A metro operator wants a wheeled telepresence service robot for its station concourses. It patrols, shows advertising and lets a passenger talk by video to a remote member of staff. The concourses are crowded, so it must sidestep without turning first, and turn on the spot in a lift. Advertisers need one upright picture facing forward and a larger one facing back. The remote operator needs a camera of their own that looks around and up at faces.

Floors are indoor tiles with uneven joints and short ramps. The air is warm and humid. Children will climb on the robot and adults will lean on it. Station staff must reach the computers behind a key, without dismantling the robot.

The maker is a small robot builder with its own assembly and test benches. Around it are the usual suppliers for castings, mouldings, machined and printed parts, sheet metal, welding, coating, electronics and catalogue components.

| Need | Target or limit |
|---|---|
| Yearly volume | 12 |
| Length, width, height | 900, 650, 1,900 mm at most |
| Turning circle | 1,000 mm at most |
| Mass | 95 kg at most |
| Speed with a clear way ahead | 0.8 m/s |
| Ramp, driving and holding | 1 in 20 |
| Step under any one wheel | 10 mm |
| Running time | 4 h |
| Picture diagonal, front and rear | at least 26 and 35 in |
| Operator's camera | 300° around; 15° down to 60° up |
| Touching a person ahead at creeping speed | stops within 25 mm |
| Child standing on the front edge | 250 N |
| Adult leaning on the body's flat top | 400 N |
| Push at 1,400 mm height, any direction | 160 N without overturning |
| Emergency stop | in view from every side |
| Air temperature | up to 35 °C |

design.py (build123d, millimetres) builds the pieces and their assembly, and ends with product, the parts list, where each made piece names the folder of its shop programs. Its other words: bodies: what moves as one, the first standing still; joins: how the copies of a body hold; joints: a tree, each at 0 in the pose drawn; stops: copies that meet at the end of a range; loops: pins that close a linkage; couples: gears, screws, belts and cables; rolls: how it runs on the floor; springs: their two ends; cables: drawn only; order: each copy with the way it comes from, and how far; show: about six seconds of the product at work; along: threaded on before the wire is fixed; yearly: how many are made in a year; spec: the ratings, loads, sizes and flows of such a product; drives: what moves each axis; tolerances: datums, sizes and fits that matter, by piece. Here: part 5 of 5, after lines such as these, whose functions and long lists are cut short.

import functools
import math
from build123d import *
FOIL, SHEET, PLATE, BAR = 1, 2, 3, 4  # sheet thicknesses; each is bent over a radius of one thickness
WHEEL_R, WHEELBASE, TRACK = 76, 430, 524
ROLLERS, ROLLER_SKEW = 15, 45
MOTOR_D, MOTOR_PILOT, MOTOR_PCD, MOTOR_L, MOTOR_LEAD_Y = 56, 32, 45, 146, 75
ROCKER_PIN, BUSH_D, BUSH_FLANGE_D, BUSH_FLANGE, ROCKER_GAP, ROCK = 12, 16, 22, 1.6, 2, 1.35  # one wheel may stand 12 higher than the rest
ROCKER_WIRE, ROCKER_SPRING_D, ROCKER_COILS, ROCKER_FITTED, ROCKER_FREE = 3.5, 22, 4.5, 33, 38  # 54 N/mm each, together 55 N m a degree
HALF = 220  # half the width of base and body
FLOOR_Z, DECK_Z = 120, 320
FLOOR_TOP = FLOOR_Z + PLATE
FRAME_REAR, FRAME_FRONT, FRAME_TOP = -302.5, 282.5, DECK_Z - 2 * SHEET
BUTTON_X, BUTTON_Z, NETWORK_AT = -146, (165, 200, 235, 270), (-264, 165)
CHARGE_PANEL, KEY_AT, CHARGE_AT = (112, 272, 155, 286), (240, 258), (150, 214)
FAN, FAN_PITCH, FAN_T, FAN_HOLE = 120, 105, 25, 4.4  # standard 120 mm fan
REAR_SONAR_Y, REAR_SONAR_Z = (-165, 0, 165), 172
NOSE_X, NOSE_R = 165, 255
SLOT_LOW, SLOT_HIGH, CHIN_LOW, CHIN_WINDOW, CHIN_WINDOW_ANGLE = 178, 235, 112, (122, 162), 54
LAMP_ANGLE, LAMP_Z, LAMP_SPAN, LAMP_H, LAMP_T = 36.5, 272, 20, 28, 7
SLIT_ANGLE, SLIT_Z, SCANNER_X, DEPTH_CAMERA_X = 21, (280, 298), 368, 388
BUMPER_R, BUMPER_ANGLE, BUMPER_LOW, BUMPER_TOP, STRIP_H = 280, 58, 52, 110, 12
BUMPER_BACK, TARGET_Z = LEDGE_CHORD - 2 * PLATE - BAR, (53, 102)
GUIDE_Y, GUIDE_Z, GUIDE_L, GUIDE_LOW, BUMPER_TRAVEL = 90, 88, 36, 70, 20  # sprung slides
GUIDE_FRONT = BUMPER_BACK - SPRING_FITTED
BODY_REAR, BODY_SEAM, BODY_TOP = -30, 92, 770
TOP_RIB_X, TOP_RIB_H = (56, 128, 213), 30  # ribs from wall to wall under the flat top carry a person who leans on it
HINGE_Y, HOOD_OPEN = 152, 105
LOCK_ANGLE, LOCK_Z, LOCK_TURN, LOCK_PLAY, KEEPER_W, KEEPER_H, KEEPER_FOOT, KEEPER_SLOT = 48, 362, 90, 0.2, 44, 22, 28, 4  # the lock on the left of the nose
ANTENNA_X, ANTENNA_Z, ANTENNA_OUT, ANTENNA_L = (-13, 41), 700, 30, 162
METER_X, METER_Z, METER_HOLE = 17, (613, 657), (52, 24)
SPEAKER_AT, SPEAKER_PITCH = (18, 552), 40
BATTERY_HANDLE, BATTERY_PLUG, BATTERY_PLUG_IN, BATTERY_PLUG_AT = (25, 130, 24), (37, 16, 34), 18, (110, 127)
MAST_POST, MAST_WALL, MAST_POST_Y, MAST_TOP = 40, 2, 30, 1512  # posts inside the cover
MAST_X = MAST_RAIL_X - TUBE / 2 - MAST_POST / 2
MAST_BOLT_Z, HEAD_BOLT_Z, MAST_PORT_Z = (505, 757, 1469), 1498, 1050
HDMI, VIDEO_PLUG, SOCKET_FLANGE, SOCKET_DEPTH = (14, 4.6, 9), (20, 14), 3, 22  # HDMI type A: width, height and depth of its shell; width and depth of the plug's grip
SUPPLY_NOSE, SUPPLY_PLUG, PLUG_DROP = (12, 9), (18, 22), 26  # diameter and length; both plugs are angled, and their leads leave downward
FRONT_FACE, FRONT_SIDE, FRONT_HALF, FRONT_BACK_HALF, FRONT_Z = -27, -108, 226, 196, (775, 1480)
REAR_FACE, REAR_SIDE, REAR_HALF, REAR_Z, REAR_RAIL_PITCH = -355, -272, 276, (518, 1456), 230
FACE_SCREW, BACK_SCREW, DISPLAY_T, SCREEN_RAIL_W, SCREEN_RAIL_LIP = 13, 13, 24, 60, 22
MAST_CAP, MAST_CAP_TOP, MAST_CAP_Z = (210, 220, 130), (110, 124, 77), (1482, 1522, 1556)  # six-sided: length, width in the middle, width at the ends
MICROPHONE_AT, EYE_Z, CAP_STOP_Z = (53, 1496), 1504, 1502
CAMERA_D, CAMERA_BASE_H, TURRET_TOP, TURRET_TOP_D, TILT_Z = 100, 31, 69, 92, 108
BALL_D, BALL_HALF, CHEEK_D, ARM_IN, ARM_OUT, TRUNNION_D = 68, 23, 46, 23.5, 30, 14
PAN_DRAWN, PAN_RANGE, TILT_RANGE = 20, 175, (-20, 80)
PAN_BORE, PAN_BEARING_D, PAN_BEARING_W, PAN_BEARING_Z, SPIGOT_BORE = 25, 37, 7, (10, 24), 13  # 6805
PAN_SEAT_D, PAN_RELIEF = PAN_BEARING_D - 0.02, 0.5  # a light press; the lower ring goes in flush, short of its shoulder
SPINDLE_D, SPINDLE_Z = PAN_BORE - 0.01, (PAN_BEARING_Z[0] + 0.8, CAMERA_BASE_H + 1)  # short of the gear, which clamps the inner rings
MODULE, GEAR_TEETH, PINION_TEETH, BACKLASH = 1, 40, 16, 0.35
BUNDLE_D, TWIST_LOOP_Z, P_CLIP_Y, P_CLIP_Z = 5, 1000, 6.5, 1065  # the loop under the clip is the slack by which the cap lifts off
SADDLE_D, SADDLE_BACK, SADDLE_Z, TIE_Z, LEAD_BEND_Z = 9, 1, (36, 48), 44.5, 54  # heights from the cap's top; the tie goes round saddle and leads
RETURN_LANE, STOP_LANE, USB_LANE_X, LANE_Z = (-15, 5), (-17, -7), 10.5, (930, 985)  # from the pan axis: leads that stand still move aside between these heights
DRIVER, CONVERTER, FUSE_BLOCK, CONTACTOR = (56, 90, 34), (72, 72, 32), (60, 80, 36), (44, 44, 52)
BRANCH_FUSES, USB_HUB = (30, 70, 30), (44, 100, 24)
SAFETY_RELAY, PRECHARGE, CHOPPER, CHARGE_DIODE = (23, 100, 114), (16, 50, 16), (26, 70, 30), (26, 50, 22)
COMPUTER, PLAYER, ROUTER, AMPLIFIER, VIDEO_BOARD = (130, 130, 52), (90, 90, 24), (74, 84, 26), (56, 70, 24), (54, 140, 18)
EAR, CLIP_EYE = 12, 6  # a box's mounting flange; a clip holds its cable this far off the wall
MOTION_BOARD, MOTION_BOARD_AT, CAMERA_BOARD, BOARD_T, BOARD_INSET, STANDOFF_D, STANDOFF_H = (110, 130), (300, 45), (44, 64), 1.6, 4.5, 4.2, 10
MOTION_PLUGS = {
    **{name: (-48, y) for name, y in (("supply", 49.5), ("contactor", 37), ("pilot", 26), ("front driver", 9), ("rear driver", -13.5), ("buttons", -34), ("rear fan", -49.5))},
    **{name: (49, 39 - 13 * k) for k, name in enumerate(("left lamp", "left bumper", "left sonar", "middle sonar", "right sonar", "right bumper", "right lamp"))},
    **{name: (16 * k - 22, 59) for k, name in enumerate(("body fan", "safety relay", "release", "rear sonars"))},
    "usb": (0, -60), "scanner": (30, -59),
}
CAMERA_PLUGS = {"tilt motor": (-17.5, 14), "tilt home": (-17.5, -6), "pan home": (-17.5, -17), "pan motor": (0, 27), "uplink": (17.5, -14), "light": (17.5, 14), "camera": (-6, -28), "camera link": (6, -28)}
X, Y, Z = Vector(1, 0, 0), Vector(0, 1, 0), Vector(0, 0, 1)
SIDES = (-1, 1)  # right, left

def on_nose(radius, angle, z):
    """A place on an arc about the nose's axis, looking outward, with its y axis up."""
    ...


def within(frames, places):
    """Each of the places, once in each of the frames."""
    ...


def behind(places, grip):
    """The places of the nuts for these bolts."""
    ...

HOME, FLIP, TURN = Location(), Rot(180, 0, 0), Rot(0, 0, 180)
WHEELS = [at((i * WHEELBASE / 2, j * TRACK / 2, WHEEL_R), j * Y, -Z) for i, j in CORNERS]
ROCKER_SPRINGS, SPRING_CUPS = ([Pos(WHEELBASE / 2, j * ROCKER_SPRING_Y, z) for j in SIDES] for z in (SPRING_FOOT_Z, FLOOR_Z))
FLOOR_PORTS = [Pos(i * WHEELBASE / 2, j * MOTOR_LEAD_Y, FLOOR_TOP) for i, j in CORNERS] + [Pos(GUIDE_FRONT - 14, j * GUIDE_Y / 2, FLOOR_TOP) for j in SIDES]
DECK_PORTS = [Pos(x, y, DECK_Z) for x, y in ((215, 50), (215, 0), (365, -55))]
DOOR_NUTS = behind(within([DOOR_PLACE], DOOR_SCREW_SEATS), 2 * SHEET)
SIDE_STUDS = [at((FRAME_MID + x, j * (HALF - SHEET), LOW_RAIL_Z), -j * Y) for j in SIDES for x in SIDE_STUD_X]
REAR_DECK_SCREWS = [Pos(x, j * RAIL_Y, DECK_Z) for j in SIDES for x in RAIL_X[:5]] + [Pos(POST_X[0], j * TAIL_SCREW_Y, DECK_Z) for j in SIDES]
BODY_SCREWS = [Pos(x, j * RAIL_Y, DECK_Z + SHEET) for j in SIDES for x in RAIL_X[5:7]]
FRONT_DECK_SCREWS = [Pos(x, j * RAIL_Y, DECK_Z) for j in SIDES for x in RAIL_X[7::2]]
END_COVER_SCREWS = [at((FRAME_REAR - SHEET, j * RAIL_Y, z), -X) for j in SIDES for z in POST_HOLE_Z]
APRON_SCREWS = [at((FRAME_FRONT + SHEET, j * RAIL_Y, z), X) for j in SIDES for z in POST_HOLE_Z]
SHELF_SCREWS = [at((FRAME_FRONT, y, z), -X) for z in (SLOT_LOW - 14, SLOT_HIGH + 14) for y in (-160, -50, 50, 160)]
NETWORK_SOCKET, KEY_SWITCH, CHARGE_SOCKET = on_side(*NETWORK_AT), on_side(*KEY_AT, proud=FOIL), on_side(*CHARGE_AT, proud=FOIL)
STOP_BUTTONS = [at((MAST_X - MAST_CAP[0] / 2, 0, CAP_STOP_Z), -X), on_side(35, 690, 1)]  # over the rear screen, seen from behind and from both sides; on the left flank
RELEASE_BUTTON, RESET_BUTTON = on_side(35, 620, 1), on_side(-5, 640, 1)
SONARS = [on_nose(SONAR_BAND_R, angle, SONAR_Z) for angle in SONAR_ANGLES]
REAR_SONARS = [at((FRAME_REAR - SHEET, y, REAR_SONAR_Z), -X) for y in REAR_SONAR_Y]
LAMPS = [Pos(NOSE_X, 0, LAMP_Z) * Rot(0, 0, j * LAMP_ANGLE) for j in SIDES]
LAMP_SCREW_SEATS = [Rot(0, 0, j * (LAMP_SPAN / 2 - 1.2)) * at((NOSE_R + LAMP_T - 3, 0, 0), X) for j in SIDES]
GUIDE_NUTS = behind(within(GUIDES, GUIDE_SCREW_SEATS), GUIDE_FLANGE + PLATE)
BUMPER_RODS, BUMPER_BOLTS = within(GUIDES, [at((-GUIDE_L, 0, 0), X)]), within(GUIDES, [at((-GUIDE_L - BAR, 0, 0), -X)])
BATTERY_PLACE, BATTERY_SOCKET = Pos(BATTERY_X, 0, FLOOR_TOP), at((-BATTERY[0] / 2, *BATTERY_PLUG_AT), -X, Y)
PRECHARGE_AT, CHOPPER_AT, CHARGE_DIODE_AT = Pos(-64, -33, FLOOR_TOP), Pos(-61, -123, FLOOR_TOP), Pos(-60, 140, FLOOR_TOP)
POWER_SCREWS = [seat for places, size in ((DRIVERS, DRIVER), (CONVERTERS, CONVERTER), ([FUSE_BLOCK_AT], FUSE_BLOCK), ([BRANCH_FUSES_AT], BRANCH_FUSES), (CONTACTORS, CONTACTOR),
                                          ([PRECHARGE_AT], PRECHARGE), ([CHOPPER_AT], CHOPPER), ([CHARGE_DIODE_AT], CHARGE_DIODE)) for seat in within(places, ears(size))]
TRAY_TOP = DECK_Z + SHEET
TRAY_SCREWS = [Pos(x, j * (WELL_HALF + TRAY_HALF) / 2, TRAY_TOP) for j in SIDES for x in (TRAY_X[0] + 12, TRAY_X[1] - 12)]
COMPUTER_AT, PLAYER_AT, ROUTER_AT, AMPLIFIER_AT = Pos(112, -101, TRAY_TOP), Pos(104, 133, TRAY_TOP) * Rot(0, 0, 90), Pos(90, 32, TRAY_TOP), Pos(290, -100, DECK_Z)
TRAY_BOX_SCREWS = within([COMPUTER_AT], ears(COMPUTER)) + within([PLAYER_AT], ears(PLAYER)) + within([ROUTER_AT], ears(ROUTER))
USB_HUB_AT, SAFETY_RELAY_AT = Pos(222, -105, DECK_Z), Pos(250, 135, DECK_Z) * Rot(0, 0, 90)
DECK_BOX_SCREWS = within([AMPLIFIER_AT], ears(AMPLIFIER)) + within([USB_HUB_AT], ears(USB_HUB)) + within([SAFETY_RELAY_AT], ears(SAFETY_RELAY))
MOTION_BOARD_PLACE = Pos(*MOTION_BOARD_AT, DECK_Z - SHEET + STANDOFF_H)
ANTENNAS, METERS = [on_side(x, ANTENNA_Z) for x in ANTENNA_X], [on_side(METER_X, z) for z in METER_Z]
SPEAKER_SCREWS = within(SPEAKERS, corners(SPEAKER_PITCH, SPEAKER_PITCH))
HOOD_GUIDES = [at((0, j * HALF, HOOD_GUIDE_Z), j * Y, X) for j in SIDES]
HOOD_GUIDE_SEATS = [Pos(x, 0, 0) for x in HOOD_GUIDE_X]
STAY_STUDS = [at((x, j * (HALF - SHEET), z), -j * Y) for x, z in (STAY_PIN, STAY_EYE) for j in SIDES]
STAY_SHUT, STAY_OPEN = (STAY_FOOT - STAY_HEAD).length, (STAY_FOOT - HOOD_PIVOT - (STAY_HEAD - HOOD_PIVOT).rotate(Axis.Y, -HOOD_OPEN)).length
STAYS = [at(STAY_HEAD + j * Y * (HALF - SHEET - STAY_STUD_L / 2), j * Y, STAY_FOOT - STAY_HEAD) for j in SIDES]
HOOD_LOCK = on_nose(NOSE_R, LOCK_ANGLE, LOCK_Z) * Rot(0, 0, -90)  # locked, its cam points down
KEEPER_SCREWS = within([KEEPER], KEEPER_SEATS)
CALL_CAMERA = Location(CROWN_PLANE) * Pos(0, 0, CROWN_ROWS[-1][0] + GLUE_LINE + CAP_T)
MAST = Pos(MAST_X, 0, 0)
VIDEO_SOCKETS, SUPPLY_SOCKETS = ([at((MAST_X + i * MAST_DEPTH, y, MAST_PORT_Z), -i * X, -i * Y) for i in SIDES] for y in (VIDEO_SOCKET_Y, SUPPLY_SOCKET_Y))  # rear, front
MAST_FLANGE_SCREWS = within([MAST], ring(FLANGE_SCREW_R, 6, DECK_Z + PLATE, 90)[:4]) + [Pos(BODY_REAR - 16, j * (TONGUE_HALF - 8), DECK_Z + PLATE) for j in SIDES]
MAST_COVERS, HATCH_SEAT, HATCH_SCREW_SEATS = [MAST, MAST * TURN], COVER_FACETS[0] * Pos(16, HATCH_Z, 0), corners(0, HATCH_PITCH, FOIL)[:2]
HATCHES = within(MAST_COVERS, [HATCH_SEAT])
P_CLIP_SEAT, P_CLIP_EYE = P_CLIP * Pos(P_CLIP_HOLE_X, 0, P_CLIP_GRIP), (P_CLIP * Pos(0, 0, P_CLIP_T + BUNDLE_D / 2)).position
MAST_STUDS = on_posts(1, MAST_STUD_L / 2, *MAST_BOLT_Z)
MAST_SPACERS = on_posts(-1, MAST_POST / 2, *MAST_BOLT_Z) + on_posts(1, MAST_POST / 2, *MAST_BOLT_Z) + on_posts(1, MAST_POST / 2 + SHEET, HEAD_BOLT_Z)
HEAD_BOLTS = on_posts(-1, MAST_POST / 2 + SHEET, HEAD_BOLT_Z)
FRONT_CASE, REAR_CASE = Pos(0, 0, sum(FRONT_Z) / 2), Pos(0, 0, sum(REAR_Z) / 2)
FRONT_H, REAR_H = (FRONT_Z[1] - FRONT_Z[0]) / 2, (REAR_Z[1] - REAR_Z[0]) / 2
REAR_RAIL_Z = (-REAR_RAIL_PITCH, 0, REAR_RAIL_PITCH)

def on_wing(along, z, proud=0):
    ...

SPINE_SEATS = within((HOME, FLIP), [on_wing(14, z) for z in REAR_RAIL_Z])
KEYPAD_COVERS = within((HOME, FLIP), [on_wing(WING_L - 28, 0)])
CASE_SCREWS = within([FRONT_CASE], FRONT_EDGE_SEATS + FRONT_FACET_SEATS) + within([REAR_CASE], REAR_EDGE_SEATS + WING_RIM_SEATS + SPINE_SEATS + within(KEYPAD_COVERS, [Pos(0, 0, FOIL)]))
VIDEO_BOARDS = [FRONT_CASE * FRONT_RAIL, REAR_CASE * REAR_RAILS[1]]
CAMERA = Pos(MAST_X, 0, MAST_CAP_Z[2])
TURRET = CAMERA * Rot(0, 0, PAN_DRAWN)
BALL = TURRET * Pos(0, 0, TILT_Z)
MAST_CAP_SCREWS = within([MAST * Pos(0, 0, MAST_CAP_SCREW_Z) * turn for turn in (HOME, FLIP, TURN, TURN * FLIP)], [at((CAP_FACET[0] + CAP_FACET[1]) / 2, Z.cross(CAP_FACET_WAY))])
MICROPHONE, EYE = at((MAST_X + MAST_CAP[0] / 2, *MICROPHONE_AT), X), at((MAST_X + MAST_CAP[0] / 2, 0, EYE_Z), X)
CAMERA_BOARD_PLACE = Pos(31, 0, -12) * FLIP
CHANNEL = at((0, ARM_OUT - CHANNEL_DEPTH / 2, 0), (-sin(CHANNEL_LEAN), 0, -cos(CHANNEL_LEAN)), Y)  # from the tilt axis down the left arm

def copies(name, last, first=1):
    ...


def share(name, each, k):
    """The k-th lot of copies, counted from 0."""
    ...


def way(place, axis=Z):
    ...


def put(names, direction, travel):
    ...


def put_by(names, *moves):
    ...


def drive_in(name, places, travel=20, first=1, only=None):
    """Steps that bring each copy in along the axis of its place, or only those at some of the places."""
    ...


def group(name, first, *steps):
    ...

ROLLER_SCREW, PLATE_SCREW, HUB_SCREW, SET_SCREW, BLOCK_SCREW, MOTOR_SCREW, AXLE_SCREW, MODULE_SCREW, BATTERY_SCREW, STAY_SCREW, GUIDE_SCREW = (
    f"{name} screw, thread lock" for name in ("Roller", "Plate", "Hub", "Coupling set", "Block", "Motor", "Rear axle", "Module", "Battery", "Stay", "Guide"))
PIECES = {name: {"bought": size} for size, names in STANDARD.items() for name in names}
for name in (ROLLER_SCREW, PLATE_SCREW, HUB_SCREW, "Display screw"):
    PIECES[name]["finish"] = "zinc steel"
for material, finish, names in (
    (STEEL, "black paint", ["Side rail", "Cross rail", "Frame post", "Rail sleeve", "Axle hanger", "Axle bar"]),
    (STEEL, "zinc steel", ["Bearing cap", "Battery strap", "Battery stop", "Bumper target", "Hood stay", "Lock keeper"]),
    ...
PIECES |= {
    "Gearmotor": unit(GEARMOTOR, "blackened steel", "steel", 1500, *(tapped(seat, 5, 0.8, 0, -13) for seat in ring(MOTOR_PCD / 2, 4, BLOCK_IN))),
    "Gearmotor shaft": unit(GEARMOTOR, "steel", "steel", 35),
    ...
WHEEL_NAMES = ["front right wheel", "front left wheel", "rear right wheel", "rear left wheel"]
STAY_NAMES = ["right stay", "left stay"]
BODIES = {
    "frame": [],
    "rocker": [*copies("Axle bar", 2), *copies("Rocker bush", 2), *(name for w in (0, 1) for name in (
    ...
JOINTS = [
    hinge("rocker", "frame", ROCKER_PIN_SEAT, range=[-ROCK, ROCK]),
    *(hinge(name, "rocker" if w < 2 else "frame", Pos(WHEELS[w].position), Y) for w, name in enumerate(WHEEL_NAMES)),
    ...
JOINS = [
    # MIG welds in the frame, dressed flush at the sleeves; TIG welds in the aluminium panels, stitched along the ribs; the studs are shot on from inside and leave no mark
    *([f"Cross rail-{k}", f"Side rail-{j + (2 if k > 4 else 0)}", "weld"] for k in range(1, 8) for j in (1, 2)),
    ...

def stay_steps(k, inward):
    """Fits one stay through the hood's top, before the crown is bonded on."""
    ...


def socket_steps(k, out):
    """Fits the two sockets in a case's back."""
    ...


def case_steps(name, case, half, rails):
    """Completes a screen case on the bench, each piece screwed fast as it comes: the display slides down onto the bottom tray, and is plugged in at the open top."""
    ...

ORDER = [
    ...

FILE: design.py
    # Bumper, apron and side panels
    group("fender", "Bumper ledge-1", put("Bumper band-1", X, 20), put("Bumper strip-1", X, 20)),
    group("bumper", "Bumper target-2", *drive_in("Bumper bolt", BUMPER_BOLTS, 105), *(put(copies(f"Bumper {name}", 2), X, 100) for name in ("rod", "guide", "spring")), put("Bumper target-1", X, 30), put("@fender", X, 30),
          put(copies("Bumper nut", 2), X, 22), put(copies("Bumper switch", 2), -Z, 20), put(copies("Switch screw", 4), -Z, 20)),
    put("@bumper", -Z, 30), put(copies(GUIDE_SCREW, len(GUIDE_NUTS)), -Z, 25), *drive_in("Range sensor", SONARS, 25), *drive_in("Sensor nut", behind(SONARS, 0), 20),
    group("chin", "Slot floor-1", put("Chin band-1", -Z, 20), put("Laser scanner-1", Z, 10), put(copies("Sensor screw", 4), -Z, 10)),
    group("brow", "Slot ceiling-1", put("Brow band-1", Z, 20), put("Camera shelf-1", Z, 50), put("Depth camera-1", Z, 50), put(copies("Sensor screw", 6, 5), -Z, 50),
          *(put([f"Head lamp-{k + 1}", *share("Head lamp lens", 4, k)], way(place, X), 15) for k, place in enumerate(LAMPS)), *drive_in("Lamp screw", within(LAMPS, LAMP_SCREW_SEATS), 12)),
    group("apron", "Bulkhead-1", put("@chin", X, 20), put("@brow", X, 20), *drive_in("Apron screw", SHELF_SCREWS, 12)),
    put("@apron", X, 150), *drive_in("Apron screw", APRON_SCREWS, 12, len(SHELF_SCREWS) + 1),
    group("right side", "Right side panel-1", *drive_in("Side panel stud", SIDE_STUDS[:3], 10),
          put("Display gasket-1", -Y, 10), put("Side display-1", -Y, 20), put("Display bezel-1", -Y, 15), put(copies("Bezel screw", 4), -Y, 15), put("Charge panel-1", -Y, 10),
          put([*copies("Push button", 4), "Network socket-1", "Key switch-1", "Charge socket-1"], -Y, 40), put([*copies("Panel nut", 5), *copies("Wide panel nut", 2)], Y, 40)),
    group("left side", "Left side panel-1", *drive_in("Side panel stud", SIDE_STUDS[3:], 10, 4), *drive_in("Door nut", DOOR_NUTS, 5)),
    put("@right side", -Y, 50), put("@left side", Y, 50), *drive_in("Side panel washer", SIDE_STUDS, 12), *drive_in("Side panel nut", SIDE_STUDS, 12),
    *(step for w, wheel in enumerate(WHEELS) for step in (put(f"Hub ring-{w + 1}", way(wheel), 50), put_by(f"Hub key-{w + 1}", -Z * 4, Vector(way(wheel)) * 50),
                                                          put(f"@wheel {w + 1}", way(wheel), 50), put(f"Hub washer-{w + 1}", way(wheel), 30), put(f"{HUB_SCREW}-{w + 1}", way(wheel), 40))),
    # Power and decks
    *(put_by(name, Z * 3, -j * Y * 8, Z * 200) for j, name in zip(SIDES, ("Converter 12 V-1", "Converter 19 V-1"))),
    put([*copies("Motor driver", 2), "Fuse block-1", "Branch fuse block-1", *copies("Contactor", 2), "Main contactor-1", "Precharge resistor-1", "Brake chopper-1", "Charge diode-1"], Z, 200),
    *drive_in(MODULE_SCREW, POWER_SCREWS, 12),
    put("Battery stop-1", Z, 200), put(copies(BATTERY_SCREW, 6, 5), Z, 12),
    group("rear deck", "Rear deck-1", put("Fan-1", X, 30), put(copies("Fan screw", 4), -X, 40), put(copies("Fan nut", 4), X, 12), put(copies("Range sensor", 6, 4), -X, 25), put(copies("Sensor nut", 6, 4), X, 20)),
    put("@rear deck", -X, 290), *drive_in("Deck screw", REAR_DECK_SCREWS), *drive_in("End cover screw", END_COVER_SCREWS), put("Mast flange-1", Z, 1200), *drive_in("Flange screw", MAST_FLANGE_SCREWS, 12),
    group("front deck", "Front deck-1", put(copies("Standoff", 4) + copies("Tray nut", 4), -Z, 15), *drive_in("Deck grommet", DECK_PORTS, 10), put("Motion board-1", Z, 10), put(copies("Board screw", 4), Z, 10),
          put(["Amplifier-1", "USB hub-1", "Safety relay-1", "Lock keeper-1"], Z, 20), *drive_in("Box screw", DECK_BOX_SCREWS, 12, len(TRAY_BOX_SCREWS) + 1), *drive_in("Keeper screw", KEEPER_SCREWS, 12)),
    put("@front deck", Z, 30), *drive_in("Deck screw", FRONT_DECK_SCREWS, 20, len(REAR_DECK_SCREWS) + 1),
    put("Battery-1", Z, 200), put(copies("Battery pad", 2), Z, 40), put(copies("Battery strap", 2), Z, 200), put(copies(BATTERY_SCREW, 4), Z, 12),
    group("tray", "Computer tray-1", put(["Computer-1", "Media player-1", "Router-1"], Z, 20), *drive_in("Box screw", TRAY_BOX_SCREWS, 12)), put("@tray", Z, 30), *drive_in("Tray screw", TRAY_SCREWS, 12),
    put_by("Battery plug-1", -X * 80, Y * 150), put("Service door-1", Y, 80), put(copies("Door screw", 4), Y, 12),
    # Mast and screens; the leads are laid between the bare posts, and the screens' plugs are left hanging out of the covers' windows
    *drive_in("Mast stud", MAST_STUDS, 60), put("Head bracket-2", -X, 10), *drive_in("Head bolt", HEAD_BOLTS, 60), put("Head bracket-1", X, 20), *drive_in("Mast spacer", MAST_SPACERS, 15),
    put("Mast cover-1", X, 60), put(copies("Mast cover screw", 2), X, 20), put_by("Mast cover-2", Z * 3.5, -X * 60), put(copies("Mast cover screw", 4, 3), -X, 20),
    *drive_in("Mast hatch", HATCHES, 10), *drive_in("Hatch screw", within(HATCHES, HATCH_SCREW_SEATS), 12),
    *(group(f"{name} rail", rail, put(f"Video board-{k + 1}", way(VIDEO_BOARDS[k]), 10), put(share("Video board screw", 2, k), way(VIDEO_BOARDS[k]), 12))
      for k, (name, rail) in enumerate((("front", "Front screen rail-1"), ("rear", "Rear screen rail-2")))),
    # A finished case is held 80 off the mast and plugged in; the slack goes back through the window as the case comes home
    group("front case", "Front shell-1", *socket_steps(2, -X), put("@front rail", Z, 400), *case_steps("Front", FRONT_CASE, FRONT_H, [0]), put(["Video plug-2", "Supply plug-2"], -X, 12)),
    group("rear case", "Rear spine-1", *socket_steps(1, X), *(put(f"Rear wing-{k}", way(place * on_wing(0, 0)), 15) for k, place in enumerate((HOME, FLIP), 1)),
          *drive_in("Case screw", CASE_SCREWS, 12, only=within([REAR_CASE], SPINE_SEATS)), *drive_in("Keypad cover", within([REAR_CASE], KEYPAD_COVERS), 10),
          put("Rear screen rail-1", -Z, 300), put("@rear rail", Z, 520), put("Rear screen rail-3", Z, 300), *case_steps("Rear", REAR_CASE, REAR_H, REAR_RAIL_Z),
          put(["Video plug-1", "Supply plug-1"], X, 12)),
    put("@front case", X, 30), put(copies("Screen bolt", 4), X, 20),
    # Body and hood
    group("top cover", "Top cover-1", put("Top rib-1", -Z, 10), put(copies("Hinge nut", 4), -Z, 10)),
    group("hood top", "Hood top-1", put(copies("Top rib", 3, 2), -Z, 10), put(copies("Hinge nut", 8, 5), -Z, 10)),
    *(group(f"buffer {k}", [f"Hood buffer-{k}", f"Hood buffer stud-{k}"], put(f"Buffer nut-{k}", Z, 15)) for k in (1, 2)),
    group("body", "Body wall-1", put("@top cover", Z, 40), *drive_in("Stay stud", STAY_STUDS[:2], 10), put("Cable clip-1", -Z, 10),
          put_by("Fan-2", X * 20, -Z * 20, X * 110), put(copies("Fan screw", 8, 5), -X, 40), put(copies("Fan nut", 8, 5), X, 12),
          put([copy for name in ("fixed leaf", "moving leaf", "pin") for copy in copies(f"Torque hinge {name}", 2)], Z, 10), put(copies("Hinge screw", 4), Z, 15)),

    put_by("@body", X * 12, Z * 1200), *drive_in("Deck screw", BODY_SCREWS, 20, len(REAR_DECK_SCREWS + FRONT_DECK_SCREWS) + 1),
    *drive_in("Antenna", ANTENNAS, 15), put(copies("Antenna nut", 2), Y, 15), *drive_in("Battery meter", METERS, 25),
    put(["Emergency stop button-2", "Brake release switch-1", "Reset switch-1"], Y, 45), put(["Wide panel nut-4", *copies("Panel nut", 8, 7)], -Y, 45),
    put(["Speaker-1", "Hood guide-1"], Y, 20), put(["Speaker-2", "Hood guide-2"], -Y, 20), *drive_in("Body screw", SPEAKER_SCREWS + within(HOOD_GUIDES, HOOD_GUIDE_SEATS), 12),
    group("crown", "Right crown-1", put("Left crown-1", Y, 10), put("Black cap-1", way(CALL_CAMERA), 20), put("Call camera-1", way(CALL_CAMERA), 20), put(copies("Call camera screw", 4), way(CALL_CAMERA), 12)),
    group("hood", "Nose wall-1", put("@hood top", Z, 40), put(copies("Buffer lug", 2), -Z, 25), *drive_in("Stay stud", STAY_STUDS[2:], 10, 3),
          put("@buffer 1", -Z, 25), put("@buffer 2", -Z, 25), put(copies("Buffer nut", 4, 3), Z, 10), put("Cable clip-2", -Z, 10), put("Shield patch-1", -Y, 10), put("Shield patch-2", Y, 10),
          put("Cam lock barrel-1", way(HOOD_LOCK), 20), put("Cam lock nut-1", way(HOOD_LOCK, -Z), 20)),
    put("@hood", X, 340), put(copies("Hinge screw", 8, 5), Z, 15),
    # The lock's plug comes in its barrel, and only its cam is screwed on from inside
    *stay_steps(1, Y), *stay_steps(2, -Y), put_by("Cam lock plug-1", Vector(way(HOOD_LOCK, -Z)) * 22, Z * 450), put("@crown", Z, 30),
    # Camera and mast cap
    group("ball", "Right ball half-1", put("Home switch-2", way(BALL, -Y), 10), put(["Geared stepper-2", "Geared stepper shaft-2"], way(BALL, Y), 30), put(copies("Stepper screw", 4, 3), way(BALL, Y), 10),
          put("Camera module-1", way(BALL, Y), 15), put("Left ball half-1", way(BALL, Y), 15), put(copies("Camera shell screw", 2), way(BALL, Y), 30)),
    group("turret", "Camera turret-1", put("Home magnet-1", -Z, 5), put("Home magnet-2", way(BALL, Y), 5), put("@ball", way(BALL, X), 70), put("Right cheek-1", way(BALL, -Y), 20), put("Left cheek-1", way(BALL, Y), 20),
          put(copies("Cheek screw", 2), way(BALL, -X), 25), {"put": ["Cable tie-1"], "in_place": "tied"}),
    group("camera", "Camera base-1", put("Home switch-1", Z, 5), put("Pan housing-1", Z, 25), put(["Pan bearing outer ring-1", "Pan bearing inner ring-1"], -Z, 20), put("Pan spacer-1", Z, 20),
          put(["Pan bearing outer ring-2", "Pan bearing inner ring-2"], Z, 10),
          put("Pan spindle-1", Z, 25), put("@turret", Z, 10), put("Pan gear-1", -Z, 15), put(copies("Gear screw", 3), -Z, 45)),
    group("mast cap", "Mast cap-1", put(["Geared stepper-1", "Geared stepper shaft-1"], -Z, 75), put(copies("Stepper screw", 2), -Z, 10), put("Pan pinion-1", Z, 10), put("@camera", Z, 15), put(copies("Camera base screw", 3), -Z, 15),
          put("Camera board-1", -Z, 65), put(copies("Camera board screw", 4), -Z, 12), put(["Microphone-1", "Light sensor-1"], X, 20), put(["Microphone nut-1", "Panel nut-6"], -X, 15),
          put("Emergency stop button-1", -X, 45), put("Wide panel nut-3", X, 45)),
    # The leads' loop goes down between the posts ahead of the cap. With the camera looking ahead, it is clamped untwisted through the rear window, which the rear case then covers
    put("@mast cap", Z, 40), *drive_in("Mast cap screw", MAST_CAP_SCREWS, 12), *(put(name, -X, 50) for name in ("P-clip-1", "P-clip washer-1", "P-clip screw-1")),
    put("@rear case", -X, 80), put(copies("Screen bolt", 8, 5), -X, 20),
]


def lead(d, *path, finish="black rubber"):
    """A cable along straight runs with round corners. A point is (x, y, z) on the frame, or (body, point)."""
    path = [(p[0], Vector(p[1])) if len(p) == 2 else ("frame", Vector(p)) for p in path]
    runs = [b - a for (_, a), (_, b) in zip(path, path[1:])]
    through = [[path[0][0], list(path[0][1]), list(runs[0].normalized())]]
    for k, (body, corner) in enumerate(path[1:-1]):
        reach = min(4 * d, runs[k].length * (0.48 if k else 0.9), runs[k + 1].length * (0.48 if k < len(runs) - 2 else 0.9))
        through += [[body, list(corner + run.normalized() * reach * sign), list(run.normalized())] for run, sign in ((runs[k], -1), (runs[k + 1], 1))]
    return {"d": d, "finish": finish, "through": [*through, [path[-1][0], list(path[-1][1]), list(runs[-1].normalized())]]}


def arch(start, height, *rest):
    """Up from a terminal, along at one height through (x, y) points, and down to the last point."""
    return [start, *((*p[:2], height) for p in (start, *rest)), rest[-1]]


def on(body, frame, *points):
    return [(body, tuple((frame * Pos(p)).position)) for p in points]


def plug(name):
    board, plugs = (MOTION_BOARD_PLACE, MOTION_PLUGS) if name in MOTION_PLUGS else (CAMERA * CAMERA_BOARD_PLACE, CAMERA_PLUGS)
    return tuple((board * Pos(*plugs[name], BOARD_T)).position)


def from_board(name, hole, z, rise=45):
    """From a plug of the motion board through the deck, down to z."""
    return arch(plug(name), plug(name)[2] + rise, (*hole, z))


def from_cap(name, drop, *points):
    """From a plug of the camera board down, then through points about the camera's foot."""
    return [plug(name), (*plug(name)[:2], MAST_CAP_Z[2] - drop), *on("frame", CAMERA, *points)]


def to_the_mast(x, y, z):
    return [(-120, y, z), (x, y, z)]


def up_the_lane(start, lane, top):
    """Up between the posts, and aside into a lane that leaves the pan axis to the twist run; start and lane count from that axis."""
    return on("frame", MAST, (*start, LANE_Z[0]), (*lane, LANE_Z[1]), (*lane, top))


def twist_run(name, side, x, y):
    """From a plug of the camera board past one side of the pan axis, down the mast through the P-clip, and freely up the axis to the turret's tie; x and y are the lead's place in the bundle."""
    lane, eye, low = (MAST_X + RETURN_LANE[0] - x, RETURN_LANE[1] + y), (P_CLIP_EYE.X - x, P_CLIP_EYE.Y + y), TWIST_LOOP_Z - x
    return [*arch(plug(name), MAST_CAP_Z[2] - 24, (MAST_X - 5, side), (*lane, P_CLIP_Z + 70)), (*eye, P_CLIP_Z + 20), (*eye, low),
            *on("frame", MAST, (x, y, low)), *on("turret", TURRET, (x, y, LEAD_BEND_Z + 2 * x))]


def to_the_chin(y):
    return [(250, y, 205), (250, y, 152), (298, y, 152)]


def up_the_well(side, k, low, high):
    """Up the k-th lane beside the battery's end, which leaves the battery free to be lifted."""
    return [(8 * (k % 3) - 20, side * (163 + 9 * (k // 3)), z) for z in (low, high)]


def along_the_wall(name, z, x, top):
    """From a plug of the motion board round by the left wall and up it, clear of the battery's way out."""
    return arch(plug(name), z, (230, WALL_Y), (x, WALL_Y, top))


def to_the_screen(socket, deep, x, y):
    """On up the mast to a screen's plug, with a loop of slack that lets the case come 150 off the mast."""
    way, side, top = math.copysign(1, socket.position.X - MAST_X), math.copysign(1, y), MAST_PORT_Z - 60
    near, end = MAST_X + way * (MAST_POST / 2 + 8), (socket * Pos(0, -PLUG_DROP, SOCKET_FLANGE + deep / 2)).position
    return [(x, y, top - 130), (near, y, top - 60), (near, y, top), (near, side * 56, top), (near, side * 56, top - 120), (end.X, end.Y, top - 120), tuple(end)]


def from_relay(x, height, *rest):
    """Up from a terminal of the safety relay, and on as an arch."""
    return arch((x, SAFETY_RELAY_AT.position.Y, DECK_Z + SAFETY_RELAY[2]), height, *rest)


PRECHARGE_TOP, CHOPPER_TOP, DIODE_TOP = (FLOOR_TOP + size[2] for size in (PRECHARGE, CHOPPER, CHARGE_DIODE))
DRIVER_TOP, CONVERTER_TOP, FUSE_TOP, BRANCH_TOP, CONTACTOR_TOP = (FLOOR_TOP + size[2] for size in (DRIVER, CONVERTER, FUSE_BLOCK, BRANCH_FUSES, CONTACTOR))
PLUG_X, PLUG_Y, PLUG_Z = (BATTERY_PLACE * BATTERY_SOCKET * Pos(0, 0, BATTERY_PLUG[2])).position
COMPUTER_TOP, PLAYER_TOP, ROUTER_TOP, AMPLIFIER_TOP, USB_HUB_TOP = TRAY_TOP + COMPUTER[2], TRAY_TOP + PLAYER[2], TRAY_TOP + ROUTER[2], DECK_Z + AMPLIFIER[2], DECK_Z + USB_HUB[2]
COMPUTER_REAR, COMPUTER_FRONT = (COMPUTER_AT.position.X + i * (COMPUTER[0] / 2 - 5) for i in SIDES)
MOTOR_TOP, CAP_LEVEL, LOOM_Y, WALL_Y, RED = WHEEL_R + 31, 1524, 186, 192, "red plastic"  # the long runs keep to the sides, clear of the battery's straps
FRONT_VIDEO, REAR_VIDEO = ((place * Pos(0, 0, VIDEO_BOARD[2] / 2)).position for place in VIDEO_BOARDS)
CLIP_Z = BODY_TOP - PLATE - CLIP_EYE
CALL_LEAD = [(30, 40, CLIP_Z), (30, 40, 690), *on("hood", HOME, (150, 40, 690), (150, 40, CLIP_Z), (150, -40, CLIP_Z), (180, -40, 715)),
             *on("hood", CALL_CAMERA, (0, 0, -60), (0, 0, -16))]  # a loop of slack hangs under the ribs between two clips

# Rails: battery 25.6 V -> its plug, pulled through the service door -> 40 A main fuse -> the first bank of blade fuses, always live:
#   10 A <- charge diode <- charge socket (8 A charger), whose power pins are therefore dead;  1 A -> key switch -> coil of the main contactor;  2 A -> brake release switch
# Main fuse -> main contactor -> the second bank:
#   24 V 30 A -> contactor 1 -> contactor 2, bridged by the precharge resistor -> brake chopper and two dual drivers -> four gearmotors (7 A peak each);
#               one 6 mm cable a motor holds motor, brake and encoder leads
#   24 V 3 A -> the lower meter, and the motion board: safety relay, both contactors' coils, four brakes, scanner, lamps, fans and bumper switches;
#               its own 5 V 1 A for the microcontroller, range sensors and push buttons. The brakes' leads run with the drivers' serial and limit lines
#   24 V 7.5 A -> 19 V 5 A -> computer; its USB ports serve scanner, depth camera, call camera, side display, motion board, the battery's charge counter and the hub;
#               its two HDMI outputs the front screen and the side display. The media player's serves the rear screen
#   24 V 10 A -> 12 V 15 A -> branch fuses: 5 A to each video board and its display, 5 A to media player, router, amplifier and hub, 1 A to the upper meter
# The hub has a USB cable each to the head camera, the microphone and the camera board, which drives both steppers and reads the home switches and the light sensor.
# The drivers count the encoders, take speeds from the motion board, and stop when these cease. While the release switch is held it feeds the brakes alone, so that the robot can be pushed
# with the key off or a stop button down; with a flat battery the charge socket feeds it.
# Stop: each button opens both channels of the safety relay. One of its contacts feeds contactor 1, the other contactor 2 and the brakes. It comes back only by the reset switch,
#   which lies in series with both contactors' mirror contacts, so a welded contactor bars it. Contactor 2 closes 0.3 s after contactor 1, on a charged bus.
# Bumper: its two relays open the drivers' forward-limit inputs. The drivers brake at once and refuse forward turns; contactors and brakes stay fed, so the robot can back off.
# Speed: the drivers give 0.8 m/s only while the scanner's own output holds the field relay in, with 500 clear ahead of the bumper; otherwise 0.2 m/s, as also backward and sideways.
# Charging: the charger's plug ties the socket's inhibit pin to minus; the charge relay then cuts contactor 2 and lets the brakes close.
# Red leads and the three black returns are single cores of 6 mm2; every other cable holds all its cores in one sheath: 1.5 mm2 in those of 8 mm, 1 in 7, 0.75 in 5.5 and 6.
# The ball's three leads are fine-stranded, in polyurethane sheaths rated for 360 degrees of twist a metre each way: 0.08 mm2 in the two of 2.5 mm, 0.014 in the home switch's.
#   They are taped into one bundle only where the tie and the P-clip squeeze them.
# The fixed looms' ties to frame and posts are left out
CABLES = [
    lead(6, (PLUG_X, PLUG_Y - 10, PLUG_Z), (-82, PLUG_Y - 10, PLUG_Z), (-82, PLUG_Y - 10, FUSE_TOP), finish=RED),
    lead(6, (PLUG_X, PLUG_Y + 10, PLUG_Z), (-82, PLUG_Y + 10, PLUG_Z), (-82, PLUG_Y + 10, FUSE_TOP)),
    lead(6, *arch((-94, 100, FUSE_TOP), 200, (-62, 50, CONTACTOR_TOP)), finish=RED),
    lead(6, *arch((-84, 50, CONTACTOR_TOP), 212, (-106, 100, FUSE_TOP)), finish=RED),
    lead(4, *arch((-112, 168, FUSE_TOP), KEY_AT[1] + 5, (-72, LOOM_Y), (KEY_AT[0], LOOM_Y), (KEY_AT[0], -187, 0))[:-1]),
    lead(4, *arch((-75, 35, CONTACTOR_TOP), KEY_AT[1] - 5, (-75, -LOOM_Y), (165, -LOOM_Y), (195, -155), (KEY_AT[0], -155), (KEY_AT[0], -187, 0))[:-1]),
    lead(8, (CHARGE_AT[0] - 11, -199, CHARGE_AT[1]), (-42, -199, CHARGE_AT[1]), (-42, 70, CHARGE_AT[1]), (-60, 122, CHARGE_AT[1]), (-60, 122, DIODE_TOP)),
    lead(8, *arch((-60, 158, DIODE_TOP), 195, (-105, 135, FUSE_TOP))),
    lead(3, *from_board("pilot", (209, 50), CHARGE_AT[1]), (209, -165, CHARGE_AT[1]), (CHARGE_AT[0] + 5, -165, CHARGE_AT[1]), *on("frame", CHARGE_SOCKET, (5, 0, -26))),
    lead(6, *arch((-120, 103, FUSE_TOP), 210, (-120, 50, CONTACTOR_TOP)), finish=RED),
    lead(6, *arch((-117, 27, CONTACTOR_TOP), 200, (-117, -14, CONTACTOR_TOP)), finish=RED),
    *(lead(3, *arch((-103, y, CONTACTOR_TOP), 200, (PRECHARGE_AT.position.X, y, PRECHARGE_TOP))) for y in (-13, -46)),
    lead(6, *arch((-130, -44, CONTACTOR_TOP), 210, (-127, -88, DRIVER_TOP)), finish=RED),
    lead(8, *arch((-82, -102, DRIVER_TOP), 190, (-58, -150, CHOPPER_TOP))),
    lead(6, *arch((-110, -44, CONTACTOR_TOP), 228, (-110, -LOOM_Y), (192, -LOOM_Y), (192, -35, DRIVER_TOP)), finish=RED),
    lead(6, *arch((-82, -86, DRIVER_TOP), 190, (-90, 0), (-99, 70), (-101, 112, FUSE_TOP))),
    lead(6, *arch((192, 38, DRIVER_TOP), 225, (192, LOOM_Y), (-42, LOOM_Y), (-82, 168, FUSE_TOP))),
    *(lead(6, *arch((238, j * 30, DRIVER_TOP), 190, (WHEELBASE / 2, j * MOTOR_LEAD_Y, 0))[:-1], ("rocker", (WHEELBASE / 2, j * MOTOR_LEAD_Y, MOTOR_TOP))) for j in SIDES),
    lead(6, *arch((-127, -133, DRIVER_TOP), 195, (-WHEELBASE / 2, -MOTOR_LEAD_Y, MOTOR_TOP))),
    lead(6, *arch((-127, -108, DRIVER_TOP), 186, (-155, -68), (-155, MOTOR_LEAD_Y), (-WHEELBASE / 2, MOTOR_LEAD_Y, MOTOR_TOP))),
    lead(6, *arch((-128, 150, FUSE_TOP), 190, (-185, 150, CONVERTER_TOP))),
    lead(7, *arch((-128, 125, FUSE_TOP), 222, (-145, 70), (-145, -115), (-185, -150, CONVERTER_TOP))),
    lead(4, *from_board("supply", (215, 61), 240), (215, LOOM_Y, 240), (-42, LOOM_Y, 240), (-82, 148, 240), (-82, 148, FUSE_TOP)),
    lead(5.5, *arch((-245, 150, CONVERTER_TOP), 280, (-130, 163, 0))[:-1], *up_the_well(1, 0, 280, 410), (COMPUTER_REAR, -50, 410), (COMPUTER_REAR, -50, COMPUTER_TOP)),
    lead(3, (PLUG_X, PLUG_Y, PLUG_Z), (-100, PLUG_Y, PLUG_Z), (-100, 172, PLUG_Z), *up_the_well(1, 4, PLUG_Z, 432), (COMPUTER_REAR, -41, 432), (COMPUTER_REAR, -41, COMPUTER_TOP)),
    lead(4, *arch((-120, 112, FUSE_TOP), 240, (-120, -172, 0))[:-1], *up_the_well(-1, 4, 240, METER_Z[0]), (METER_X, -172, METER_Z[0]), (METER_X, 18 - HALF, METER_Z[0])),
    lead(4, *arch((-97, 168, FUSE_TOP), 262, (-60, 172, 0))[:-1], *up_the_well(1, 3, 262, 616), (35, 172, 616), (35, HALF - 26, 616)),
    # 12 V
    lead(8, *arch((-245, -125, CONVERTER_TOP), 200, (-240, -28, BRANCH_TOP))),
    lead(4, *arch((-248, -16, BRANCH_TOP), 262, (-248, -172, 0))[:-1], *up_the_well(-1, 3, 262, METER_Z[1]), (METER_X, -172, METER_Z[1]), (METER_X, 18 - HALF, METER_Z[1])),
    lead(5.5, *arch((-232, 25, BRANCH_TOP), 270, (-232, 163, 0))[:-1], *up_the_well(1, 1, 270, 422), (75, 110, 422), (75, 110, PLAYER_TOP)),
    lead(5.5, *arch((95, 98, PLAYER_TOP), 375, (95, 60, ROUTER_TOP))),
    lead(5.5, *arch((140, 120, PLAYER_TOP), 420, (312, -75, AMPLIFIER_TOP))),
    lead(5.5, *arch((312, -128, AMPLIFIER_TOP), 375, (236, -148, USB_HUB_TOP))),
    # Screens and mast cap
    lead(5.5, (-232, -4, BRANCH_TOP), (-232, -4, 200), (-184, -4, 200), *to_the_screen(SUPPLY_SOCKETS[1], SUPPLY_PLUG[1], -184, -4)),
    lead(5.5, (-248, -4, BRANCH_TOP), (-248, -4, 228), (-205, -4, 228), *to_the_screen(SUPPLY_SOCKETS[0], SUPPLY_PLUG[1], -205, -4)),
    lead(5, *arch((COMPUTER_REAR, -72, COMPUTER_TOP), 410, up_the_well(-1, 0, 280, 0)[0]), (-90, -163, 280), *to_the_mast(-182, 4, 280), *to_the_screen(VIDEO_SOCKETS[1], VIDEO_PLUG[1], -182, 4)),
    lead(5, *arch((75, 150, PLAYER_TOP), 390, up_the_well(1, 2, 300, 0)[0]), (-70, 163, 300), *to_the_mast(-205, 4, 270), *to_the_screen(VIDEO_SOCKETS[0], VIDEO_PLUG[1], -205, 4)),
    *(lead(d, *on("frame", socket, (0, 0, -SOCKET_DEPTH)), (v.X, socket.position.Y, MAST_PORT_Z), (v.X, socket.position.Y, v.Z - i * VIDEO_BOARD[0] / 2))
      for d, sockets in ((5.5, SUPPLY_SOCKETS), (5, VIDEO_SOCKETS)) for i, socket, v in zip(SIDES, sockets, (REAR_VIDEO, FRONT_VIDEO))),
    *(lead(4, *arch((208, -62 - 15 * k, USB_HUB_TOP), 366 + 6 * k, (*hole, z)), (hole[0], -LOOM_Y, z), (-130, -LOOM_Y, z), (-130, y, z), (MAST_X + x, y, z), *up_the_lane((x, y), (lane, y), CAP_LEVEL), *end)
      for k, (hole, z, x, y, lane, end) in enumerate((
          ((204, 0), 247, 0, 4, USB_LANE_X, [(*plug("uplink")[:2], CAP_LEVEL), plug("uplink")]),
          ((207, 8), 242, -5, -5, USB_LANE_X, [(*plug("camera link")[:2], CAP_LEVEL), plug("camera link")]),
          ((226, 0), 236, 2, -5, USB_LANE_X + 6, [(MAST_X + 60, -5, CAP_LEVEL), *on("frame", MICROPHONE, (0, 0, -45), (0, 0, -12))])))),
    *(lead(3, tuple(v + Z * (VIDEO_BOARD[0] / 2) + Y * 40), (v.X, 40, top - 40), (x, 40, top - 40))
      for v, x, top in ((FRONT_VIDEO, FRONT_FACE - SHEET - DISPLAY_T, FRONT_Z[1]), (REAR_VIDEO, REAR_FACE + SHEET + DISPLAY_T, REAR_Z[1]))),
    lead(3, *from_cap("pan motor", 35, (-63, -27, -35), (-63, 0, -35), (-63, 0, -15), (-53, 0, -15))),
    lead(1, *from_cap("pan home", 26, (0, 36, -26), (0, 36, CAMERA_BASE_H - 1.5))),
    lead(2.5, *from_cap("light", 36, (72, 0, -36), (72, 0, -52), (MAST_CAP[0] / 2 - 14, 0, -52))),
    *(lead(d, *twist_run(name, *run), *on("turret", TURRET, (x - 27, CHANNEL.position.Y, 56), (x, CHANNEL.position.Y, TILT_Z)), *on("camera ball", BALL, *end))
      for name, d, run, x, end in (
          ("camera", 2.5, (22, 0, 1.25), 2, [(2, 13, 0), (12, 3, 0)]),
          ("tilt motor", 2.5, (-14, 0, -1.25), -0.6, [(-0.6, 11, 0), (-4, 6, 0)]),
          ("tilt home", 1, (14, 1.5, 0), -2.5, [(-2.5, 12, 0), (0, 12, -16), (0, 1.5 - BALL_HALF, -16)]))),
    # Motion board and safety relay to drivers, contactors, buttons, sensors, lamps and fans
    lead(4, *from_board("front driver", (215, 39), 215), (192, 20, 195), (192, 20, DRIVER_TOP)),
    lead(4, *from_board("rear driver", (206, 43), 275), (206, -LOOM_Y, 275), (-83, -LOOM_Y, 275), (-83, -153, 240), (-83, -153, DRIVER_TOP)),
    lead(3, *from_board("contactor", (206, 57), 272), (206, LOOM_Y, 272), (-134, LOOM_Y, 272), (-134, -25, 255), (-134, -25, CONTACTOR_TOP)),
    lead(4, *from_relay(294, 470, plug("safety relay"))),
    lead(4, *from_relay(215, 460, (215, 50, 256)), (215, LOOM_Y, 256), (-140, LOOM_Y, 256), (-134, 50, 240), (-134, 50, CONTACTOR_TOP)),
    lead(3, *arch((-134, 27, CONTACTOR_TOP), 195, (-134, -13, CONTACTOR_TOP))),
    lead(4, *from_relay(224, 460, (224, 45, 286)), (224, LOOM_Y, 286), (-120, LOOM_Y, 286), *to_the_mast(-198, 3, 286), *up_the_lane((-198 - MAST_X, 3), STOP_LANE, 1380), (-232, 0, 1440), (-232, 0, CAP_STOP_Z),
         *on("frame", STOP_BUTTONS[0], (0, 0, -42))),
    lead(4, *from_relay(242, 480, (190, WALL_Y), (70, WALL_Y, 620)), *on("frame", STOP_BUTTONS[1], (0, -40, -65), (0, 0, -65), (0, 0, -42))),
    lead(3, *from_relay(233, 474, (180, WALL_Y), (54, WALL_Y, 560)), *on("frame", RESET_BUTTON, (0, -40, -62), (0, 0, -62), (0, 0, -26))),
    lead(3, *from_board("scanner", (221, 39), 205, 65), *to_the_chin(24), (SCANNER_X, 3.5, 152), (SCANNER_X, 3.5, SLOT_LOW - 5)),
    lead(4, *along_the_wall("release", 452, 62, 570), *on("frame", RELEASE_BUTTON, (-30, 4, -55), (0, 4, -55), (0, 4, -26))),
    *(lead(3, *from_board(name, (215, j * 12), 205, 60), *to_the_chin(j * 12), *on("frame", port, (0, 0, 29), (0, 0, -62)), (port.position.X, j * (GUIDE_Y - 9), FLOOR_TOP - 62))
      for j, name, port in zip(SIDES, ("right bumper", "left bumper"), FLOOR_PORTS[4:])),
    lead(4, *from_board("rear sonars", (224, 54), 280), (224, LOOM_Y, 280), (-262, LOOM_Y, 280), *on("frame", REAR_SONARS[2], (0, 0, -42), (0, 0, -18))),
    *(lead(3, (FRAME_REAR + 16, a - 5, REAR_SONAR_Z), (FRAME_REAR + 40, a - 5, REAR_SONAR_Z), (FRAME_REAR + 40, b, REAR_SONAR_Z), (FRAME_REAR + 16, b, REAR_SONAR_Z)) for a, b in zip(REAR_SONAR_Y[1:], REAR_SONAR_Y)),
    *(lead(3, *from_board(f"{name} sonar", (215, y), 205, 55), *to_the_chin(y), *on("frame", place, (0, 0, -50), (0, 0, -18))) for name, y, place in zip(("right", "middle", "left"), (-6, 0, 6), SONARS)),
    *(lead(3, *from_board(name, (365, -60 + 6 * j), 280), *on("frame", on_nose(NOSE_R, j * LAMP_ANGLE, LAMP_Z), (0, 0, -35), (0, 0, -5))) for j, name in zip(SIDES, ("right lamp", "left lamp"))),
    lead(3, *along_the_wall("body fan", 458, -14, 600), (15, 40, 600), (15, 40, 630), (BODY_REAR + SHEET + FAN_T, 40, 630)),
    lead(3, *from_board("rear fan", (206, -7), 283), (206, -LOOM_Y, 283), (-260, -LOOM_Y, 283), (-260, -115, 275), (FRAME_REAR + FAN_T, -115, 275)),
    lead(3, *from_board("buttons", (224, -7), 268), (224, -LOOM_Y, 268), (BUTTON_X + 50, -LOOM_Y, 268), (BUTTON_X, -170, 268), (BUTTON_X, 26 - HALF, BUTTON_Z[-1])),
    *(lead(2, (BUTTON_X + 3, 26 - HALF, a), (BUTTON_X + 3, 42 - HALF, a), (BUTTON_X + 3, 42 - HALF, b - 4), (BUTTON_X + 3, 26 - HALF, b - 4)) for a, b in zip(BUTTON_Z, BUTTON_Z[1:])),
    # Computer, router and amplifier
    lead(4, *arch((COMPUTER_FRONT, -43, COMPUTER_TOP), 400, plug("usb"))),
    lead(4, *arch((COMPUTER_FRONT, -135, COMPUTER_TOP), 395, (208, -135, USB_HUB_TOP))),
    lead(3, *arch((COMPUTER_FRONT, -58, COMPUTER_TOP), 395, (224, 7, 212)), *to_the_chin(18), (SCANNER_X, 0, 152), (SCANNER_X, 0, SLOT_LOW - 5)),
    lead(4, *arch((COMPUTER_FRONT, -73, COMPUTER_TOP), 405, (365, -45, 290)), (335, -40, 290), (335, 0, 290), (DEPTH_CAMERA_X - 12, 0, 290)),
    lead(3, *arch((COMPUTER_REAR, -118, COMPUTER_TOP), 440, (30, -40, CLIP_Z)), *CALL_LEAD),
    *(lead(d, *arch((COMPUTER_REAR, y, COMPUTER_TOP), 400, up_the_well(-1, lane, z, 0)[0]), (-4, 11 - HALF, z)) for d, y, lane, z in ((4, -156, 5, 202), (5, -138, 2, 186))),  # side display: USB, HDMI
    lead(4, *arch((112, -38, COMPUTER_TOP), 400, (112, 0, ROUTER_TOP)), finish="blue plastic"),
    lead(4, *arch((60, 25, ROUTER_TOP), 385, up_the_well(-1, 1, 205, 0)[0]), (-150, -163, 205), (NETWORK_AT[0], -183, 205),
         (NETWORK_AT[0], -183, NETWORK_AT[1]), (NETWORK_AT[0], 12 - HALF, NETWORK_AT[1]), finish="blue plastic"),
    *(lead(3, *arch((70 + k * 12, -2, ROUTER_TOP), 450, (x, -165, ANTENNA_Z))[:-1], (x, -165, ANTENNA_Z), (x, 9 - HALF, ANTENNA_Z)) for k, x in enumerate(ANTENNA_X)),
    lead(3, *arch((COMPUTER_FRONT, -110, COMPUTER_TOP), 395, (267, -110, AMPLIFIER_TOP))),
    *(lead(3, *arch((267, -90 + 8 * j, AMPLIFIER_TOP), 466, (267, j * WALL_Y), (70, j * WALL_Y), (SPEAKER_AT[0], j * 170, SPEAKER_AT[1])), (SPEAKER_AT[0], j * (HALF - 24), SPEAKER_AT[1])) for j in SIDES),
]

product = {
    "name": "Telepresence service robot on mecanum wheels",
    "yearly": 12,
    "pieces": PIECES,
    "bodies": BODIES,
    "joins": JOINS,
    "joints": JOINTS,
    "stops": [
        *({"joint": "rocker", "at": j * ROCK, "between": [f"Bearing block-{1 + (j > 0)}", f"Rocker stop-{1 + (j > 0)}"]} for j in SIDES),
        {"joint": "bumper", "at": 0, "between": ["Bumper target-2", "Bumper guide-1"]}, {"joint": "bumper", "at": BUMPER_TRAVEL, "between": ["Bumper target-1", "Bumper guide-1"]},
        *({"joint": "hood", "at": 0, "between": [name, "Front deck-1"]} for name in copies("Hood buffer", 2)),
        *({"joint": "hood", "at": HOOD_OPEN, "between": [f"Hood stay-{k}", f"Stay stud-{k}"]} for k in (1, 2)),
        *({"joint": "camera pan", "at": j * PAN_RANGE - PAN_DRAWN, "between": ["Camera turret-1", "Camera base-1"]} for j in SIDES),
        *({"joint": "camera tilt", "at": end, "between": ["Right ball half-1", "Right cheek-1"]} for end in TILT_RANGE),
    ],
    "loops": [{"type": "slot", "between": [name, "frame"], "at": list((place * Pos(STAY_SHUT, 0, 0)).position), "axis": way(place), "along": way(place, X)} for name, place in zip(STAY_NAMES, STAYS)],
    "couples": [{"follows": "pan pinion", "drive": "camera pan", "ratio": -GEAR_TEETH / PINION_TEETH, "between": ["Pan pinion-1", "Pan gear-1"]}],

    "springs": [
        *({"copy": f"Bumper spring-{k}", "from": ["frame", [GUIDE_FRONT, j * GUIDE_Y, GUIDE_Z]], "to": ["bumper", [BUMPER_BACK, j * GUIDE_Y, GUIDE_Z]]} for k, j in enumerate(SIDES, 1)),
        *({"copy": f"Rocker spring-{k}", "from": ["rocker", list(foot.position)], "to": ["frame", list(foot.position + Z * ROCKER_FITTED)]} for k, foot in enumerate(ROCKER_SPRINGS, 1)),
    ],
    "drives": [
        *({"joint": name, "by": [f"Gearmotor-{w + 1}", f"Gearmotor shaft-{w + 1}"], "rated": 4, "peak": 10, "speed": 600, "brake": True} for w, name in enumerate(WHEEL_NAMES)),
        # What the steppers give through their gears
        {"joint": "camera pan", "by": ["Geared stepper-1", "Geared stepper shaft-1"], "rated": 0.075, "peak": 0.085, "speed": 36},
        {"joint": "camera tilt", "by": ["Geared stepper-2", "Geared stepper shaft-2"], "rated": 0.03, "peak": 0.034, "speed": 40},
    ],
    "rolls": {"along": [1, 0, 0], "wheels": [[name, *share("Roller tyre", ROLLERS, w)] for w, name in enumerate(WHEEL_NAMES)]},
    "cables": CABLES,
    "order": ORDER,
    "tolerances": {
        "Pan housing": {"features": [{"at": [PAN_SEAT_D / 2, 0, z + PAN_BEARING_W / 2], "size": "JS7"} for z in PAN_BEARING_Z]},
        "Pan spindle": {"features": [{"at": [SPINDLE_D / 2, 0, sum(SPINDLE_Z) / 2], "size": "js6"}]},
    },
    "show": [
        {"move": {"roll": 600, "camera pan": -100}, "seconds": 2.5},
        {"move": {"camera pan": 70, "camera tilt": 45}, "seconds": 2},
        {"move": {"roll": 0, "camera pan": 0, "camera tilt": -15}, "seconds": 3},
        {"move": {"hood lock": LOCK_TURN, "camera tilt": 0}, "seconds": 0.4},
        {"move": {"hood": 70}, "seconds": 1.2},
        {"move": {"hood": 0}, "seconds": 1},
        {"move": {"hood lock": 0}, "seconds": 0.3},
    ],
    "spec": {
        "grams": 75000, "size": [805, 580, 1698], "volts": 25.6, "watts": 200, "run_hours": 4,
        "loads": [
            {"on": "Bumper ledge-1", "newtons": 250, "way": [0, 0, -1], "at": [NOSE_X + BUMPER_R - 10, 0, BUMPER_TOP]},  # a child steps on the bumper
            {"on": "Hood top-1", "newtons": 400, "way": [0, 0, -1], "at": [sum(TOP_RIB_X[1:]) / 2, 0, BODY_TOP]},  # a person leans on the hood
        ],
    },
}
